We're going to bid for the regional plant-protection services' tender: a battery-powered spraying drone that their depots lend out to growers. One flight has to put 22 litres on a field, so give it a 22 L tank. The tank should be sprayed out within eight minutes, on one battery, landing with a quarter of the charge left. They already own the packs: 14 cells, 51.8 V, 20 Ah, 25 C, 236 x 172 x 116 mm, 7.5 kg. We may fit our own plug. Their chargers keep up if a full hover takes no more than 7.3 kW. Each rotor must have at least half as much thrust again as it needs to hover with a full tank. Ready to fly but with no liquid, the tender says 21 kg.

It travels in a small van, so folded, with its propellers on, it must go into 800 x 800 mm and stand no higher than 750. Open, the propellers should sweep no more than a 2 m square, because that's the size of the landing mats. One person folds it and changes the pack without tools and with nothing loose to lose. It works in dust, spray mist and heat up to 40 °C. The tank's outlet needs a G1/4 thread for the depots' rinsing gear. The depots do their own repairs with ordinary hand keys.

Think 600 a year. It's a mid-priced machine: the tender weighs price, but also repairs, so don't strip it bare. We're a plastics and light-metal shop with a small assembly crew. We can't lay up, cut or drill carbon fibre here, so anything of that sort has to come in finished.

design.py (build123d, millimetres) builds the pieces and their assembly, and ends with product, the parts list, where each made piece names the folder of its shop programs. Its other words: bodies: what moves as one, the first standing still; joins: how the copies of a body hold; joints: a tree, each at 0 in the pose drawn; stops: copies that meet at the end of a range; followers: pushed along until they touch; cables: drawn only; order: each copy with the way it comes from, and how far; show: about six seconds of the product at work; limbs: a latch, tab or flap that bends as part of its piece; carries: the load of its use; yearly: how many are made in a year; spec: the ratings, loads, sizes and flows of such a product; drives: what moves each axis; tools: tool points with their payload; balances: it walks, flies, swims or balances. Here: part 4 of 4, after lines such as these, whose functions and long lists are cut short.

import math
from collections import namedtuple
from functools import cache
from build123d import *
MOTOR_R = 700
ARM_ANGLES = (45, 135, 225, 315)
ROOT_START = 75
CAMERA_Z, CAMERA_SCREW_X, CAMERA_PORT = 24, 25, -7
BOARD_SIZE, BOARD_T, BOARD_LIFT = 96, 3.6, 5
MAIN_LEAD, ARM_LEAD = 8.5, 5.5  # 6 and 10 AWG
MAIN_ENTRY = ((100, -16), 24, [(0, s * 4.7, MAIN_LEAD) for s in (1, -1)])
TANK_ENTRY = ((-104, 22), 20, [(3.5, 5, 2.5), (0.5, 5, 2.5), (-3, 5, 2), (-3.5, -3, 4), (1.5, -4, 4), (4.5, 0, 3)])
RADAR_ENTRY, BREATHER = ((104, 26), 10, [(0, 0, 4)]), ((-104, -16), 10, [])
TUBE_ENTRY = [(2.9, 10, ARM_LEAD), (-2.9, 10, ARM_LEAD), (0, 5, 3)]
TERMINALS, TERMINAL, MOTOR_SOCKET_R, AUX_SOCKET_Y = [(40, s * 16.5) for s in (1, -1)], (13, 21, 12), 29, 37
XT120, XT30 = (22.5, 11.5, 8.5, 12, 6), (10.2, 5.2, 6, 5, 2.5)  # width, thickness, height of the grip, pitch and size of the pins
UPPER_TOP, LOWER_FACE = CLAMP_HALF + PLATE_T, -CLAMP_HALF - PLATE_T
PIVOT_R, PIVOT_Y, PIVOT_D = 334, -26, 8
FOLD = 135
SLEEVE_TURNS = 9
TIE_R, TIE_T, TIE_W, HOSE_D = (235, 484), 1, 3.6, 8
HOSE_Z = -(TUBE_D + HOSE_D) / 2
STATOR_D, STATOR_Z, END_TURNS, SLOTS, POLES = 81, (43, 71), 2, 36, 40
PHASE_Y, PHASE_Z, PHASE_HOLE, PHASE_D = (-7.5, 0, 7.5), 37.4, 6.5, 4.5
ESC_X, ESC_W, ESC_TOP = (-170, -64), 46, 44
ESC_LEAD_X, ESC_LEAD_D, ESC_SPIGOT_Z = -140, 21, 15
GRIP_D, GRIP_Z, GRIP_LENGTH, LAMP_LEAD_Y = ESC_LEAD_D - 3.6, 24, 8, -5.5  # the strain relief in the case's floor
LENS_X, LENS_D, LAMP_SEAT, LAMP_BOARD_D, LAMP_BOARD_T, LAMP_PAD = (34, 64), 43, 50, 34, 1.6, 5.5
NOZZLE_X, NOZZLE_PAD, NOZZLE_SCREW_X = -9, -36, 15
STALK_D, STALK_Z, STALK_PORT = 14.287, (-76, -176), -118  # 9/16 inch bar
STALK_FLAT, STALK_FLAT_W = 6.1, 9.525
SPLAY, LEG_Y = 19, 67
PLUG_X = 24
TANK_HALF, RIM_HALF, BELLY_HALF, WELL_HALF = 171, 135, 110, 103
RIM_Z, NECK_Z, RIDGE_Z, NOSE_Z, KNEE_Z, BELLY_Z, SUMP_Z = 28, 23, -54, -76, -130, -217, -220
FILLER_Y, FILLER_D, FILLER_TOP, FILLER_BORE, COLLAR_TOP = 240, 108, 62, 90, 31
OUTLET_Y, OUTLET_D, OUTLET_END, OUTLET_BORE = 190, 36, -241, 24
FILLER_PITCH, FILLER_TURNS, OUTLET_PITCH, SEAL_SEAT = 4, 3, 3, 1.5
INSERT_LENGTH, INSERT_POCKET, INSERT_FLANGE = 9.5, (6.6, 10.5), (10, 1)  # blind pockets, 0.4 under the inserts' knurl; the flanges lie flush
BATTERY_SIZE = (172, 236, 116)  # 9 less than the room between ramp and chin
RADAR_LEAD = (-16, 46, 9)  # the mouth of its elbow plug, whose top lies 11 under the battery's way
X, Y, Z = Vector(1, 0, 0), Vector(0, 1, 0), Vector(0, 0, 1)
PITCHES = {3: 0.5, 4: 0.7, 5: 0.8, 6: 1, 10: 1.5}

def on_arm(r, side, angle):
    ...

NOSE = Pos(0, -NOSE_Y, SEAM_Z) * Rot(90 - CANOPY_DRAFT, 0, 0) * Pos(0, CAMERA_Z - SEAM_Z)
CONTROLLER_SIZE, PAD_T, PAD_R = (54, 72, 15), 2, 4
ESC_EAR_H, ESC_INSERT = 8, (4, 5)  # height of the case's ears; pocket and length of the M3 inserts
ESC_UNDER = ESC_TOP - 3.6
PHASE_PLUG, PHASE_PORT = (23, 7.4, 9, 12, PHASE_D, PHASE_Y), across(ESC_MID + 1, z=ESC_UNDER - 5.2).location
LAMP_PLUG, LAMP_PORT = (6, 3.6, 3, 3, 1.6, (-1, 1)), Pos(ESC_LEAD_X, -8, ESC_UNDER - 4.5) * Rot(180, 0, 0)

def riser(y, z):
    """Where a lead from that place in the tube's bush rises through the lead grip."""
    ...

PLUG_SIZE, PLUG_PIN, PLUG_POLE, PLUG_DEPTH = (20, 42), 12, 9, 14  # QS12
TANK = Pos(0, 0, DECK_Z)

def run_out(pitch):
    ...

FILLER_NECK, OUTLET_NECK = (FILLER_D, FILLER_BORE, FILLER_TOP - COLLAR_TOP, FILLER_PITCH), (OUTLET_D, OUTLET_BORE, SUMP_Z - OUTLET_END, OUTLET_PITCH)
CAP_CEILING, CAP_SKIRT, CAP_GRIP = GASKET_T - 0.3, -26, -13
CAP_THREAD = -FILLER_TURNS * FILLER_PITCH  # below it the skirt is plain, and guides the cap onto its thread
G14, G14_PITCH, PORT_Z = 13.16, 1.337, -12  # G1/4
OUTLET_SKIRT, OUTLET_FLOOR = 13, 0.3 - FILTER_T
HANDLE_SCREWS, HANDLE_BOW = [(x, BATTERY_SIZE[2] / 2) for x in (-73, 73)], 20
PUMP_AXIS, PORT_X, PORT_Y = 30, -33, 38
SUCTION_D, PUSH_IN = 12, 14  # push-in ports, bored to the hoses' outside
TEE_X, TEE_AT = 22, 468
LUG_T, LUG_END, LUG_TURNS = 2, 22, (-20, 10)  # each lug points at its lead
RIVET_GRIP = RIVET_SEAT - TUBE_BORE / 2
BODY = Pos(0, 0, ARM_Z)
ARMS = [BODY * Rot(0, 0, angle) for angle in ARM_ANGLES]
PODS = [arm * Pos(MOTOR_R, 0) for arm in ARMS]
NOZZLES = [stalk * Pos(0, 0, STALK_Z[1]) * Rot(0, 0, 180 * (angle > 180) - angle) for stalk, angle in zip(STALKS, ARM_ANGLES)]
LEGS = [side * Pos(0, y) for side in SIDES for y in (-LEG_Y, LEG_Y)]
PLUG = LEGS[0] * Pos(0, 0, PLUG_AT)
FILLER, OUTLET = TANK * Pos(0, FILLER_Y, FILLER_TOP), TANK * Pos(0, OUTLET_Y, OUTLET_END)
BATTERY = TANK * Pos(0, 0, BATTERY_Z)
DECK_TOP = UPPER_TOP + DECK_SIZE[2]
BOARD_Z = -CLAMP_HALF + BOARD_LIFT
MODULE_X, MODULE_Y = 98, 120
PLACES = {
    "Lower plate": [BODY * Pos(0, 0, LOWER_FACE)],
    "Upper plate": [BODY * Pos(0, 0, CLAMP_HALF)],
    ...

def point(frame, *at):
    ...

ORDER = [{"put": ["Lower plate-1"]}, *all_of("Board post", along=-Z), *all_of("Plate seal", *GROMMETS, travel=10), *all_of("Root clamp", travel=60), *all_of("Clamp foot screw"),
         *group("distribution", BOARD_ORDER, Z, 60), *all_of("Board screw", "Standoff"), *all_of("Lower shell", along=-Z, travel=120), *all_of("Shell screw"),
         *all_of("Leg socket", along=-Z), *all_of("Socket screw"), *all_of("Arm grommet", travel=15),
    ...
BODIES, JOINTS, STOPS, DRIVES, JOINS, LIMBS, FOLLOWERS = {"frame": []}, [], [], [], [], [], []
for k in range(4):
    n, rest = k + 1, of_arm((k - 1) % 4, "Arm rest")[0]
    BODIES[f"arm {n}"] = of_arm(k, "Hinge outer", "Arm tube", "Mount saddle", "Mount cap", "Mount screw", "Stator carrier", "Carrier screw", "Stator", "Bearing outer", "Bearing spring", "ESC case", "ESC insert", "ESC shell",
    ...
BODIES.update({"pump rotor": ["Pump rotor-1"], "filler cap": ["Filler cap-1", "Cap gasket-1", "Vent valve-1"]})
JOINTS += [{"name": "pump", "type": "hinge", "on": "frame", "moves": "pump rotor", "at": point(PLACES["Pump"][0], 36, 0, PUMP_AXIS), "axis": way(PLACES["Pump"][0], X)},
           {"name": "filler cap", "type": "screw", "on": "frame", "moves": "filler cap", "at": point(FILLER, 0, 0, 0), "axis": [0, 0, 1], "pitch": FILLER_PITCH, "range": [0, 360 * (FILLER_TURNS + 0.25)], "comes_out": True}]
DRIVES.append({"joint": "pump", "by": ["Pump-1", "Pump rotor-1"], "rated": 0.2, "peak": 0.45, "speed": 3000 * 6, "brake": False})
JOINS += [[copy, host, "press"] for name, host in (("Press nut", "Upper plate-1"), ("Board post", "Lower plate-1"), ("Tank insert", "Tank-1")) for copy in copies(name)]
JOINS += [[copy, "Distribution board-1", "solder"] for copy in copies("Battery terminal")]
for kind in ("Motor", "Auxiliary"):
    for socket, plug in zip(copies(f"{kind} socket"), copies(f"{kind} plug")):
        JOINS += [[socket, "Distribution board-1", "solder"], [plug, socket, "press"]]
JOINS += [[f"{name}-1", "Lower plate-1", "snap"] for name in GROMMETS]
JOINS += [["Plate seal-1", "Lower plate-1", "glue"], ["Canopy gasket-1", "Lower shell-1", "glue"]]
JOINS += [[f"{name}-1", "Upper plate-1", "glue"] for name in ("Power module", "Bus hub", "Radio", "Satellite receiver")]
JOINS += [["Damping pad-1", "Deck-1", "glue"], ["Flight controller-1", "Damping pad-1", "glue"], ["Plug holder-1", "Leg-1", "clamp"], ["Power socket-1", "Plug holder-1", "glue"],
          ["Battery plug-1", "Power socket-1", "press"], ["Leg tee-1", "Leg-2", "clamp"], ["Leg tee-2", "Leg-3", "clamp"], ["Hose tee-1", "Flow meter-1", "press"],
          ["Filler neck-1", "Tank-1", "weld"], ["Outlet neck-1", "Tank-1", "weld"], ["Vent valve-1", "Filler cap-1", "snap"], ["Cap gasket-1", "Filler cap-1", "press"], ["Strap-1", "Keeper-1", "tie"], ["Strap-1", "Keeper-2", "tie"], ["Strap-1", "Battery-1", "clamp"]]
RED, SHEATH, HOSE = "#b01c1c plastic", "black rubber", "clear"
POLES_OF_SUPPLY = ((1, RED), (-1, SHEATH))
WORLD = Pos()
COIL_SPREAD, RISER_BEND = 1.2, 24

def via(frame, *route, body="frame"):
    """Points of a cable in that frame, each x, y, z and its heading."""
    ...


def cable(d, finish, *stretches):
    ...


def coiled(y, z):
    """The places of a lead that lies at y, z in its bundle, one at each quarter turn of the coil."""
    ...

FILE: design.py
def along_arm(k, y, z, d):
    """Through the bush, the tubes and the fold up to the speed controller. The leads are twisted, so that their fields cancel at the compass.
    The coil holds 90 more than the straight way, and folding draws 40 out of it."""
    coil, (x, side), mouth = coiled(y, z - TUBE_ENTRY[0][1]), riser(y, z), GRIP_Z - GRIP_LENGTH
    start, r = MOTOR_R + ESC_LEAD_X - RISER_BEND, RISER_BEND + x
    rise = [(start + r * math.sin(a), side, mouth - r * math.cos(a), (math.cos(a), 0, math.sin(a))) for a in map(math.radians, (0, 45, 90))] + [(start + r, side, ESC_UNDER, Z)]
    return [*via(ARMS[k], (ROOT_START - 2, y, z, X), (ROOT_START + 4, y, z, X), *[p for p in coil if p[0] < PIVOT_R]),
            *via(ARMS[k], *[p for p in coil if p[0] > PIVOT_R], *rise, body=f"arm {k + 1}")]


def arm_cables(k):
    arm, pod = f"arm {k + 1}", PODS[k]
    sx, sy = (math.copysign(1, v) for v in on_arm(1, 0, ARM_ANGLES[k]))
    plug_top, elbow = BOARD_Z + BOARD_T + 3 * XT120[2], NOZZLE_X - STALK_FLAT - 10
    power = [cable(ARM_LEAD, colour, via(ARMS[k], (MOTOR_SOCKET_R, s * XT120[3] / 2, plug_top - 3, Z), (MOTOR_SOCKET_R + 17, s * XT120[3] / 2, plug_top + 14, X)), along_arm(k, *lead))
             for (s, colour), lead in zip(POLES_OF_SUPPLY, TUBE_ENTRY)]
    throttle = cable(3, SHEATH, via(BODY, (23 * sx, 16 * sy, CONTROLLER_PORT, sx * X), (46 * sx, 24 * sy, 22, (0, sy, -2))), along_arm(k, *TUBE_ENTRY[2]))
    phases = [cable(PHASE_D, SHEATH, via(pod * PHASE_PORT, (y, 0, PHASE_PLUG[3] - 2, Z), (y, -3, PHASE_PLUG[3] + 15, Z), body=arm),
                    via(pod, (ESC_X[1] - 4, y, PHASE_Z, X), (-45, y, PHASE_Z, X), (-33, y, STATOR_Z[0] - END_TURNS, (0.8, 0, 0.6)), body=arm)) for y in PHASE_Y]
    lamp = [cable(LAMP_PLUG[4], colour, via(pod * LAMP_PORT, (s, 0, LAMP_PLUG[3], Z), body=arm),
                  via(pod, (ESC_LEAD_X + s, LAMP_LEAD_Y, GRIP_Z + 2, -Z), (ESC_LEAD_X + s, LAMP_LEAD_Y, 14, -Z), (ESC_LEAD_X + 20, s * 2 - 6, 0, X), (LAMP_SEAT - LAMP_BOARD_T, s * LAMP_PAD, 0, X), body=arm))
            for s, colour in POLES_OF_SUPPLY]
    tee = Vector(point(LEGS[1], TEE_X, 0, TEE_AT))
    past_legs = [(tee.X * sx, -LEG_Y, tee.Z + 6, -Y)] * (sy < 0)
    hose = cable(HOSE_D, HOSE, via(WORLD, (tee.X * sx, tee.Y + 20 * sy, tee.Z, sy * Y), *past_legs), via(ARMS[k], (TIE_R[0], 0, HOSE_Z, X), (PIVOT_R - 45, -8, -36, (1, -0.2, -0.3))),
                 via(ARMS[k], (PIVOT_R + 90, -8, -36, (1, 0.2, 0.2)), (TIE_R[1], 0, HOSE_Z, X), body=arm),
                 via(pod, (ESC_X[0], 0, -27, X), (-100, 0, -28, X), (elbow, 0, STALK_PORT + 20, -Z), (elbow, 0, STALK_PORT + 2, -Z), body=arm))
    return [*power, throttle, *phases, *lamp, hose]


def through_plate(entry, lead):
    (x, y), _, leads = entry
    return via(BODY, *[(x + leads[lead][0], y + leads[lead][1], z, Z) for z in (LOWER_FACE - 3, LOWER_FACE + 5)])


def up_the_tank(y, lead):
    """Up the tank's left flank, behind its brace, and through the lower plate."""
    return [*via(TANK, (-TANK_HALF - 4, y, KNEE_Z + 10, Z), (-TANK_HALF + 5, y, -30, (0.4, 0, 0.9)), (-RIM_HALF - 7, y, RIM_Z, (0.4, 0, 0.9))), *through_plate(TANK_ENTRY, lead)]


def from_belly(y):
    return via(TANK, (-BELLY_HALF - 2, y, BELLY_Z - 6, (-1, 0, 0.5)), (-TANK_HALF + 14, y, KNEE_Z - 32, (-0.55, 0, 0.85)))


def to_leg_tee(s, leg):
    """Up the tank's flank behind a rear leg."""
    return [*via(TANK, (s * (TANK_HALF - 22), 135, KNEE_Z - 47, (s * 0.53, -0.3, 0.85)), (s * (TANK_HALF + 5), 108, KNEE_Z + 15, (0, -0.15, 1)), (s * (TANK_HALF + 6), 93, -5, (0, -0.2, 1))),
            *via(leg, (TEE_X, 0, TEE_AT - 36, Z), (TEE_X, 0, TEE_AT - 20, Z))]


def to_hub(y):
    return via(BODY, (-66, y, 5, X), (-51, y, 19.5, Z), (-66, y, MODULE_PORT, -X), (-MODULE_X + 18, y, MODULE_PORT, -X))


CONTROLLER_PORT, MODULE_PORT, AUX_TOP = DECK_TOP + PAD_T + CONTROLLER_SIZE[2] / 2, UPPER_TOP + 6, BOARD_Z + BOARD_T + 3 * XT30[2] - 3
PUMP_AT, METER_ON, TEE_ON = PLACES["Pump"][0], PLACES["Flow meter"][0], PLACES["Hose tee"][0]
FRONT_RADAR, REAR_RADAR, DOWN_RADAR = PLACES["Radar"]

# Rails
#   51.8 V, 50 A in hover when empty, 140 A with a full tank and 430 A for 10 s: battery (500 A), QS12 connector (250 A steady, 450 A peak), 6 AWG silicone leads, ring lugs, distribution board (440 A).
#   Pulling the battery's plug cuts all drives.
#   12 V 5 A and 5 V 3 A: power module, from a fused XT30 outlet of the board (5 A, breaks 1500 A; a short draws 1400 A at most). 12 V 0.1 A for each tip lamp: its speed controller, by a keyed plug.
# Loads
#   Rotor motor, 4, 118 A at peak torque: three short 12 AWG silicone phase leads with a keyed 120 A plug in its 120 A speed controller. No brake, no encoder.
#   Speed controller, 4, 106 A at full thrust: two twisted 10 AWG silicone leads from a 120 A XT120 outlet, and a throttle lead from the flight controller.
#   Pump: its own driver, with two 18 AWG leads from the second fused XT30 outlet and a throttle lead from the flight controller.
#   Front and ground radar: one four-core lead each to the bus hub, which takes 12 V from the power module and has a CAN lead to the flight controller.
#   Flow meter: a three-core lead to the flight controller's 5 V pulse input.
#   Camera with lamps: a two-core lead from the 12 V rail, and a video lead to the radio.
#   Rear radar, radio, satellite receiver: one four-core lead each to the flight controller, which takes both low rails from the power module. The compass lies in the tail, far from the battery's leads.
#   The three leads in each arm share a braided sleeve through the fold, which is not drawn
# Liquid: outlet, pump, flow meter, tee, a tee on each rear leg, a hose under each arm, stalk, nozzle.
CABLES = [lead for k in range(4) for lead in arm_cables(k)]
for i, (s, colour) in enumerate(POLES_OF_SUPPLY):
    CABLES += [
        cable(MAIN_LEAD, colour, via(BATTERY, (BATTERY_SIZE[0] / 2 + 11, 2 - BATTERY_SIZE[1] / 2, BATTERY_SIZE[2] / 2 + PLUG_POLE * s, -Y)), via(WORLD, (130 - s, -148, 427 + PLUG_POLE * s, (1, 0, 0.35))),
              via(PLUG, (PLUG_X, -35, PLUG_POLE * s, Y))),
        cable(MAIN_LEAD, colour, via(PLUG, (PLUG_X, 14, PLUG_POLE * s, Y)), via(BODY, (133 + 2 * s, -17 + 4 * s, -74 + 4 * s, (-1, 0.1, 0.55))), through_plate(MAIN_ENTRY, i),
              via(BODY, (88.5, -9 + 7 * s, -2 + s, (-1, 0.55 + 0.15 * s, 0.55))), via(PLACES["Lead lug"][i], (LUG_END, 0, MAIN_LEAD / 2 + 0.8, -X), (LUG_END - 12, 0, MAIN_LEAD / 2 + 0.8, -X))),
        cable(2, colour, via(BODY, (0, -AUX_SOCKET_Y + s * XT30[3] / 2, AUX_TOP, Z), (6 - s, -16 + s, 12, (0.6, 1, 0)), (40, -4 + 2 * s, 16, (1, 0, 0.5)), (64, -4 + 2 * s, MODULE_PORT, X), (MODULE_X - 19, -4 + 2 * s, MODULE_PORT, X))),
        cable(2.5, colour, via(PUMP_AT, (6 + 3 * s, -26, 12, -Y)), from_belly(30 - 1.5 * s), up_the_tank(30 - 1.5 * s, i),
              via(BODY, (-80, 30 + 2 * s, -2, X), (-13, AUX_SOCKET_Y + s * XT30[3] / 2, 11, X), (0, AUX_SOCKET_Y + s * XT30[3] / 2, AUX_TOP, -Z))),
    ]

CABLES += [
    cable(2, SHEATH, via(PUMP_AT, (-2, -26, 12, -Y)), from_belly(25), up_the_tank(25, 2), via(BODY, (-70, 20, 0, X), (-44, 8, 24, Z), (-23, 6, CONTROLLER_PORT, X))),
    cable(4, SHEATH, via(FRONT_RADAR, (*RADAR_LEAD, -X), (-44, 27, 20, (-0.3, -1, 0.4)), (-49, -10, 33, (-0.2, -1, 0))), via(TANK, (-78, -166, -92, (-1, 0.45, 0)), (-150, -122, -92, (-0.7, 1, -0.1)), (-177, -46, -128, Y)),
          up_the_tank(-4, 3), to_hub(3)),
    cable(4, SHEATH, via(DOWN_RADAR, (*RADAR_LEAD, -X), (-45, 46, 9, -X)), from_belly(-6), up_the_tank(12, 4), to_hub(9)),
    cable(3, SHEATH, via(METER_ON, (-6, 9, 8, (-1, 1.5, 0))), from_belly(36), up_the_tank(35, 5), via(BODY, (-70, 18, -4, X), (-44, 12, 24, Z), (-23, 11, CONTROLLER_PORT, X))),
    cable(4, SHEATH, via(REAR_RADAR, (*RADAR_LEAD, -X), (-55, 52, 9, (-1, 0.4, 0))), via(TANK, (110, 228, -78, (1, -0.3, 0.6)), (146, 178, 0, (0, -0.8, 1))),
          via(BODY, (112, 104, -95, (-0.3, -1, 0.5))), through_plate(RADAR_ENTRY, 0), via(BODY, (80, 24, 6, -X), (50, 12, 22, (-0.2, 0, 1)), (23, 9, CONTROLLER_PORT, -X))),
    cable(3, SHEATH, via(BODY * NOSE, (1.6, CAMERA_PORT, 4, -Z)), via(BODY, (2, -100, 14, Y), (2, -22, 18, Y), (22, 5, 18, X), (50, 5, 22, (0.7, 0.1, 0.6)), (68, 7, MODULE_PORT, X), (MODULE_X - 19, 7, MODULE_PORT, X))),
    cable(3, SHEATH, via(BODY * NOSE, (-1.6, CAMERA_PORT, 4, -Z)), via(BODY, (-2, -100, 14, Y), (-4, -22, 18, Y), (-22, -4, 18, -X), (-50, -14, 26, (-0.4, -0.3, 1)), (-60, -44, 40, -Y), (-50, -102, 38, -Y), (-24, -MODULE_Y, MODULE_PORT + 1.5, X))),
    cable(3, SHEATH, via(BODY, (MODULE_X - 19, 2, MODULE_PORT, -X), (23, 2, CONTROLLER_PORT, -X))),
    cable(3, SHEATH, via(BODY, (MODULE_X - 19, -9, MODULE_PORT, -X), (25, -9, 50, -X), (-25, -9, 50, -X), (-MODULE_X + 18, -10, MODULE_PORT, -X))),
    cable(3, SHEATH, via(BODY, (-23, -3, CONTROLLER_PORT, -X), (-MODULE_X + 18, -4, MODULE_PORT, -X))),
    cable(3, SHEATH, via(BODY, (-25, MODULE_Y, MODULE_PORT, -X), (-52, 76, 38, -Y), (-23, 26, CONTROLLER_PORT, X))),
    cable(3, SHEATH, via(BODY, (24, -MODULE_Y, MODULE_PORT + 1.5, X), (52, -76, 38, Y), (23, -26, CONTROLLER_PORT, -X))),
    cable(SUCTION_D, HOSE, via(PLACES["Outlet elbow"][0], (12, 0, -15, X), (24, 0, -15, X), (88, -62, -6, -Y)), via(PUMP_AT, (PORT_X, PORT_Y, PUMP_AXIS, -Y), (PORT_X, PORT_Y - PUSH_IN, PUMP_AXIS, -Y))),
    cable(HOSE_D, HOSE, via(PUMP_AT, (PORT_X, PUSH_IN - PORT_Y, PUMP_AXIS, -Y), (PORT_X, -PORT_Y - 5, PUMP_AXIS, -Y)), via(METER_ON, (0, 26, 20, -Y), (0, 26 - PUSH_IN, 20, -Y))),
    cable(HOSE_D, HOSE, via(TEE_ON, (-20, 0, 0, -X)), to_leg_tee(-1, LEGS[2])),
    cable(HOSE_D, HOSE, via(TEE_ON, (20, 0, 0, X), (175, 0, 0, X)), to_leg_tee(1, LEGS[1])),
    # the cap's tether, on a swivel at its hub
    cable(2, SHEATH, via(FILLER, (0, 12.5, CAP_CEILING + 9, Y), (0, 48, CAP_CEILING + 10, Y), body="filler cap"), via(FILLER, (0, 74, -8, -Z), (0, FILLER_D / 2, CAP_SKIRT - 2, -Y))),
]

LAMINATE = "phenolic laminate"
NYLON, EPDM, ACETAL, ALUMINIUM, DIE_CAST, STAINLESS = "PA6-GF30", "rubber EPDM", "acetal (POM)", "aluminium 6061-T6", "aluminium A380", "stainless steel 303"
BLACK, BLADE, CARBON, RUBBER, PAINT, ANODISED = "#232324 plastic", "#2e2e30 plastic", "#2c2c2e plastic", "black rubber", "#1d1d1e paint", "#262628 anodised aluminium"
YELLOW, NATURAL = "#d9a514 plastic", "#d4d4d2 plastic"
CAMERA = "pilot's camera with two LED lamps, 12 V 8 W"
NOZZLE = "spray nozzle M10 with O-ring, drip valve, bayonet cap and 110-02 flat-fan tip"
PACK = "lithium battery 14S 51.8 V 20 Ah 25 C with protection board and thermistor"
SPRAY_PUMP = "brushless motor with diaphragm pump head and driver, 14S 60 W, 8 L/min, 0.8 MPa, push-in ports 12 and 8"
MOTOR = "frameless brushless outrunner motor 8128, 36 slots and 40 magnets, 115 rpm/V, 14S 120 A"


def made(folder, material, finish, **more):
    return {"folder": folder, "material": material, "finish": finish, **more}


def bought(name, grams, finish=BLACK, material="ABS", **more):
    return {"bought": name, "grams": grams, "finish": finish, "material": material, **more}


def thread(male, d, start, end, pitch=None):
    return {"male": male, "d": d, "pitch": pitch or PITCHES[d], "from": start, "to": end}


def neck_thread(d, bore, length, pitch):
    return thread(True, d, (0, 0, 0), (0, 0, 2 + run_out(pitch) - length), pitch)


# Every screw that goes into metal without a lock nut is set with thread locker.
PIECES = {
    "Lower plate": made("lower_plate", LAMINATE, CARBON),
    "Upper plate": made("upper_plate", LAMINATE, CARBON),
    "Canopy": made("canopy", "ASA", "#e8120c plastic"),
    "Lower shell": made("lower_shell", NYLON, BLACK),
    "Plate seal": bought("self-adhesive closed-cell EPDM foam strip 3 x 1.5", 1, "black foam", "foam"),
    "Canopy gasket": bought("self-adhesive closed-cell EPDM foam strip 2.2 x 2", 1, "black foam", "foam"),
    "Arm grommet": made("arm_grommet", EPDM, RUBBER),
    "Root clamp": made("root_clamp", ALUMINIUM, ANODISED),
    "Clamp foot screw": {"bought": "ISO4762 M4x10 A2"},
    "Clamp top screw": {"bought": "ISO4762 M4x12 A2"},
    "Clamp pinch screw": {"bought": "ISO4762 M4x30 A2"},
    "Limit screw": {"bought": "ISO4762 M4x10 A2"},
    "Standoff": made("standoff", ALUMINIUM, ANODISED),
    "Shell screw": {"bought": "ISO4762 M3x12 A2"},
    "Canopy screw": {"bought": "ISO4762 M3x12 A2"},
    "Press nut": {"bought": "CLINCH M3"},  # the knurled, broaching kind for laminates
    "Deck": made("deck", LAMINATE, CARBON),
    "Deck screw": {"bought": "ISO4762 M3x8 A2"},
    "Damping pad": made("damping_pad", "foam", "dark grey foam"),
    "Flight controller": bought("flight controller with inertial sensors, barometer and a 5 V pulse input, 5 V 5 W", 90, "dark grey paint", ALUMINIUM),
    "Power module": bought("power module 14S to 5 V 3 A and 12 V 5 A, fused", 45),
    "Bus hub": bought("CAN bus hub 12 V", 40),
    "Radio": bought("radio and video link 2.4 GHz, 12 V 4 W", 70),
    "Satellite receiver": bought("GNSS receiver with compass, 5 V 1 W", 45),
    "Distribution board": made("distribution_board", "FR4", "green plastic"),
    "Board post": {"bought": "STANDOFF M3x8"},  # the knurled, broaching kind for laminates
    "Board screw": {"bought": "ISO4762 M3x8 A2"},
    "Motor socket": bought("XT120 socket, upright, 120 A", 10, YELLOW, "brass C360"),
    "Motor plug": bought("XT120 plug 120 A", 10, YELLOW, "brass C360"),
    "Auxiliary socket": bought("XT30 socket, upright, 15 A", 1, YELLOW, "brass C360"),
    "Auxiliary plug": bought("XT30 plug 15 A", 1, YELLOW, "brass C360"),
    "Battery terminal": bought("board power terminal M6, fifteen pins, 450 A", 26, "tin", "brass C360", threads=[thread(False, 6, (0, 0, TERMINAL[2]), (0, 0, 2))]),
    "Lead lug": bought("crimped ring lug M6 for 6 AWG", 6, "tin", "copper"),
    "Terminal screw": {"bought": "ISO4762 M6x10 A2"},
    "Lead grommet": bought("split sealing grommet 20 for a 3 mm panel and six leads", 2, RUBBER, EPDM),
    "Main grommet": bought("split sealing grommet 24 for a 3 mm panel and two leads", 3, RUBBER, EPDM),
    "Radar grommet": bought("split sealing grommet 10 for a 3 mm panel and one lead", 0.6, RUBBER, EPDM),
    "Breather": bought("snap-in membrane breather 10 for a 3 mm panel", 0.5, RUBBER, EPDM),
    "Camera": bought(CAMERA, 70, threads=[thread(False, 3, (x, 0, 0), (x, 0, 8)) for x in (-CAMERA_SCREW_X, CAMERA_SCREW_X)]),
    "Headlamp": bought(CAMERA, 2, "#d8d24a plastic", "PC"),
    "Camera screw": {"bought": "ISO4762 M3x8 A2"},
    "Root tube": bought("carbon fibre tube 40 x 37, 249 long, drilled", 70, CARBON, "carbon fibre"),
    "Tube bush": bought("split sealing bush for a 37 mm bore and three leads", 5, RUBBER, EPDM),
    "Hose tie": bought("cable tie 3.6 x 200, UV-proof", 0.6, material="PA6", flexible=True),  # drawn without its head
    "Hinge inner": made("hinge_inner", DIE_CAST, PAINT),
    "Hinge rivet": {"bought": f"RIVET 3x{RIVET_GRIP}", "finish": "aluminium"},  # blind rivets, drawn solid
    "Arm rest": made("arm_rest", NYLON, BLACK),
    "Rest screw": {"bought": "ISO4762 M3x12 A2"},
    "Pivot pin": made("pivot_pin", STAINLESS, "stainless steel"),
    "Pivot washer": bought("wide washer ISO7093 M4", 1, "brass", "brass C260"),
    "Pivot screw": {"bought": "ISO4762 M4x8 A2"},
    "Hinge outer": made("hinge_outer", ALUMINIUM, ANODISED),
    "Lock sleeve": made("lock_sleeve", NYLON, BLACK),
    "Arm tube": bought("carbon fibre tube 40 x 37, 390 long, drilled", 109, CARBON, "carbon fibre"),
    "Mount saddle": made("mount_saddle", DIE_CAST, PAINT),
    "Mount cap": made("mount_cap", DIE_CAST, PAINT),
    "Mount screw": {"bought": "ISO4762 M4x16 A2"},
    "Stator carrier": made("stator_carrier", DIE_CAST, PAINT),
    "Carrier screw": {"bought": "ISO4762 M4x35 A2"},
    "Stator": bought(MOTOR, 500, "copper", "electrical steel M270-35A"),
    "Bearing outer": {"bought": "BEARING 6001 2RS C3"},
    "Bearing inner": {"bought": "BEARING 6001 2RS C3"},
    "Bearing spring": bought("wave spring washer for a 28 mm bearing, 27.6 x 22.8 x 0.4", 0.6, "stainless steel", "stainless spring steel 301", flexible=True),
    "Magnet ring": bought(MOTOR, 257, PAINT, "steel C45"),
    "Rotor cap": made("rotor_cap", ALUMINIUM, ANODISED),
    "Motor shaft": made("motor_shaft", STAINLESS, "stainless steel"),
    "Rotor spacer": made("rotor_spacer", STAINLESS, "stainless steel"),
    "Bearing spacer": made("bearing_spacer", STAINLESS, "stainless steel"),
    "Shaft washer": bought("heavy washer DIN7349 M5, A2, 200 HV", 2.4, "stainless steel", "stainless steel 304"),
    "Shaft screw": {"bought": "ISO7380 M5x10 A2"},  # clamps both inner rings, the spacers and the cap against the shaft's head; it carries no drive torque, and is set with threadlocker
    "Hub": made("hub", ALUMINIUM, ANODISED),
    "Hub screw": {"bought": "ISO4762 M4x12 A2", "finish": "blackened steel"},
    "Hub plate": made("hub_plate", ALUMINIUM, ANODISED),
    "Blade washer": bought("PTFE washer 10 x 23 x 0.5", 0.4, BLACK, "PTFE"),
    "Blade shim": bought("shim washer 10 x 22 x 0.5", 1.2, "stainless steel", "stainless steel 304"),
    "Blade spring": bought("disc spring DIN2093 C 20 x 10.2 x 0.5", 0.9, "stainless steel", "stainless spring steel 301", flexible=True),
    "Blade sleeve": made("blade_sleeve", STAINLESS, "stainless steel"),
    "Blade bolt": bought("button head screw M6x32, class 10.9, zinc flake", 8, "blackened steel", "alloy steel 42CrMo4", threads=[thread(True, 6, (0, 0, -14), (0, 0, -32))]),
    "Blade bush": bought("sintered bronze bush 10 x 16 x 15", 13, "bronze", "sintered bronze"),
    "Blade CCW": made("blade_ccw", NYLON, BLADE),
    "Blade CW": made("blade_cw", NYLON, BLADE),
    "ESC case": made("esc_case", NYLON, BLACK),
    "ESC insert": bought("knurled heat-set insert M3, 4.6 x 5", 0.3, "brass", "brass C360", threads=[thread(False, 3, (0, 0, ESC_INSERT[1]), (0, 0, 0))]),
    "ESC shell": made("esc_shell", NYLON, BLACK),
    "ESC shell screw": {"bought": "ISO4762 M3x12 A2"},
    "Lead grip": bought("split strain-relief bush for a 17.5 mm hole and five leads", 2, RUBBER, EPDM),
    "ESC board": bought("sensorless field-oriented speed controller board, 14S 120 A, potted, with sockets for motor and lamp", 70, "green plastic", "FR4"),
    "ESC gasket": made("esc_gasket", EPDM, RUBBER),
    "Phase plug": bought("keyed three-pole plug with 5 mm contacts, 120 A", 11, YELLOW, "brass C360"),
    "Lamp plug": bought("keyed two-pole plug 2 A, 2 mm pitch", 0.3, "white plastic", "PA6"),
    "Heat sink": made("heat_sink", DIE_CAST, PAINT),
    "Heat sink screw": {"bought": "ISO4762 M3x8 A2", "finish": "blackened steel"},
    "Lead boot": made("lead_boot", EPDM, RUBBER),
    "Lamp lens": made("lamp_lens", "PC", "clear"),
    "Lamp board": made("lamp_board", "FR4", "white plastic"),
    "Stalk root": made("stalk_root", EPDM, RUBBER),
    "Stalk bush": bought("flanged compression limiter M3 x 5", 0.5, "stainless steel", "stainless steel 304"),
    "Stalk screw": {"bought": "ISO4762 M3x10 A2"},
    "Stalk": made("stalk", ALUMINIUM, ANODISED),
    "Stalk elbow": bought("push-in elbow M5 with face seal for 8 mm hose", 5, "white plastic", ACETAL, threads=[thread(True, 5, (0, 0, 0), (3.5, 0, 0))]),
    "Nozzle body": bought(NOZZLE, 24, material=ACETAL, threads=[thread(True, 10, (0, 0, 0), (0, 0, 10))]),
    "Nozzle cap": bought(NOZZLE, 8, "#a82a2e plastic", ACETAL),
    "Nozzle tip": bought(NOZZLE, 4, "stainless steel", "stainless steel 316"),
    "Leg socket": made("leg_socket", DIE_CAST, PAINT),
    "Socket screw": {"bought": "ISO4762 M4x8 A2"},
    "Leg": made("leg", ALUMINIUM, ANODISED),
    "Skid": made("skid", ALUMINIUM, ANODISED),
    "Skid tee": made("skid_tee", NYLON, BLACK),
    "Skid cap": made("skid_cap", EPDM, RUBBER),
    "Side brace": made("side_brace", NYLON, BLACK),
    "Tank brace": made("tank_brace", NYLON, BLACK),
    "Brace screw": {"bought": "ISO7380 M4x6 A2"},
    "Gear bolt": {"bought": "ISO4762 M3x35 A2"},
    "Gear nut": {"bought": "ISO10511 M3", "material": "stainless steel 304"},
    "Pinch bolt": {"bought": "ISO4762 M3x16 A2"},
    "Pinch nut": {"bought": "ISO10511 M3", "material": "stainless steel 304"},
    "Plug holder": made("plug_holder", NYLON, BLACK),
    "Power socket": bought("QS12 anti-spark connector, shrouded male half, 450 A peak, 250 A steady", 54, YELLOW, "PA6"),
    "Battery plug": bought("QS12 anti-spark connector, female half, 450 A peak, 250 A steady", 50, material="PA6"),
    "Leg tee": bought("push-in tee for 8 mm hose with tube clip", 12, material=ACETAL),
    "Tank": made("tank", "HDPE", NATURAL),
    "Filler neck": made("filler_neck", "HDPE", NATURAL, threads=[neck_thread(*FILLER_NECK)]),
    "Outlet neck": made("outlet_neck", "HDPE", NATURAL, threads=[neck_thread(*OUTLET_NECK)]),
    "Tank insert": bought("knurled heat-set insert M4, 7 x 9.5, with a 10 mm flange", 2.1, "stainless steel", "stainless steel 303", threads=[thread(False, 4, (0, 0, 0), (0, 0, -INSERT_LENGTH))]),
    "Tank screw": {"bought": "ISO4762 M4x40 A2"},
    "Tank hanger": made("tank_hanger", "stainless steel 304", "stainless steel"),
    "Tank nut": {"bought": "ISO10511 M4", "material": "stainless steel 304"},  # drawn up snug, 0.3 N m; it locks without preload
    "Strainer": bought("filler strainer basket 90 mm, 50 mesh", 18, "white plastic", "PP"),
    "Cap gasket": made("cap_gasket", EPDM, RUBBER),
    "Filler cap": made("filler_cap", "PP", BLACK, threads=[thread(False, FILLER_D, (0, 0, CAP_THREAD), (0, 0, CAP_CEILING - SEAL_SEAT - run_out(FILLER_PITCH)), FILLER_PITCH)]),
    "Vent valve": bought("snap-in umbrella vent valve 8 mm", 3, RUBBER, EPDM),
    "Outlet filter": bought("outlet filter 80 mesh with sealing flange", 4, "white plastic", "TPE"),
    "Outlet cap": made("outlet_cap", "PP", BLACK, threads=[thread(False, OUTLET_D, (0, 0, OUTLET_FLOOR + SEAL_SEAT + run_out(OUTLET_PITCH)), (0, 0, OUTLET_SKIRT), OUTLET_PITCH), thread(False, G14, (0, 0, PORT_Z), (0, 0, -2), G14_PITCH)]),
    "Outlet elbow": bought("push-in elbow G1/4 with face seal for 12 mm hose", 14, material=ACETAL, threads=[thread(True, G14, (0, 0, 0), (0, 0, 8), G14_PITCH)]),
    "Tray": made("tray", LAMINATE, CARBON),
    "Keeper": made("keeper", NYLON, BLACK),
    "Keeper screw": {"bought": "ISO4762 M4x12 A2"},
    "Tray screw": {"bought": "ISO4762 M4x16 A2"},
    "Rail washer": {"bought": "ISO7089 M4", "material": "stainless steel 304"},
    "Battery ramp": made("battery_ramp", NYLON, BLACK),
    "Ramp screw": {"bought": "ISO7380 M4x12 A2"},
    "Battery rail": made("battery_rail", ACETAL, BLACK),
    "Battery": bought(PACK, 7450, "#8b9094 plastic", threads=[thread(False, 4, (x, -BATTERY_SIZE[1] / 2, z), (x, 8 - BATTERY_SIZE[1] / 2, z)) for x, z in HANDLE_SCREWS]),
    "Battery handle": bought(PACK, 25, "#3a3a3a plastic", "PA6"),
    "Handle screw": {"bought": "ISO7380 M4x8 A2"},
    "Strap": bought("hook-and-loop battery strap 25 mm", 20, "black fabric", "fabric"),
    "Radar": bought("24 GHz radar with elbow plug, CAN, 12 V 2 W", 110),
    "Radar screw": {"bought": "ISO4762 M4x10 A2", "finish": "blackened steel"},
    "Pump": bought(SPRAY_PUMP, 300, material=NYLON),
    "Pump rotor": bought(SPRAY_PUMP, 85, PAINT, ALUMINIUM),
    "Flow meter": bought("turbine flow meter 0.5 to 8 L/min, 5 V pulses, 8 mm push-in inlet and stem", 35, "white plastic", ACETAL),
    "Pump washer": {"bought": "ISO7089 M4", "material": "stainless steel 304"},
    "Pump screw": {"bought": "ISO4762 M4x10 A2"},
    "Hose tee": bought("push-in tee for 8 mm hose", 10, material=ACETAL),
}

product = {
    "name": "Agricultural spraying quadcopter",
    "yearly": 600,
    "pieces": PIECES,
    "bodies": BODIES,
    "joins": JOINS,
    "joints": JOINTS,
    "stops": STOPS,
    "limbs": LIMBS,
    "followers": FOLLOWERS,
    "drives": DRIVES,
    "tools": [{"on": "Tank-1", "at": point(TANK, 0, 54, -93), "payload_kg": 22}],
    "balances": True,
    "cables": CABLES,
    "order": ORDER,
    "show": [{"move": {**{f"rotor {n}": 2160 for n in range(1, 5)}, "pump": 2160}, "light": True, "seconds": 2.5, "steady": True},
             {"move": {**{f"blade {n}{side}": angle for n in range(1, 5) for side, angle in (("a", 90), ("b", -90))}, **{f"lock {n}": 360 * SLEEVE_TURNS for n in range(1, 5)}}, "seconds": 1.2},
             {"move": {f"fold {n}": FOLD for n in range(1, 5)}, "seconds": 1.5},
             {"move": {f"fold {n}": 0 for n in range(1, 5)}, "seconds": 1.2},
             {"move": {**{f"blade {n}{side}": 0 for n in range(1, 5) for side in "ab"}, **{f"lock {n}": 0 for n in range(1, 5)}}, "seconds": 1}],
    "carries": [{"on": ["Tank-1"], "newtons": 216}],
    "spec": {"grams": 21000, "volts": 51.8, "watts": 7300, "mates": [["Outlet cap-1", "G1/4"]],
             "loads": [{"on": "Hub-1", "newtons": 215, "way": [0, 0, 1]}],
             "flows": [{"of": "water", "bar": 0.03, "in": point(TANK, 0, OUTLET_Y, SUMP_Z + 30), "out": point(PLACES["Outlet elbow"][0], 20, 0, -15), "bore": 4},
                       {"of": "water", "bar": 5, "in": point(PLACES["Stalk elbow"][0], -10, 0, 5), "out": point(NOZZLES[0], 0, 0, -61), "bore": 2.5}]},
}
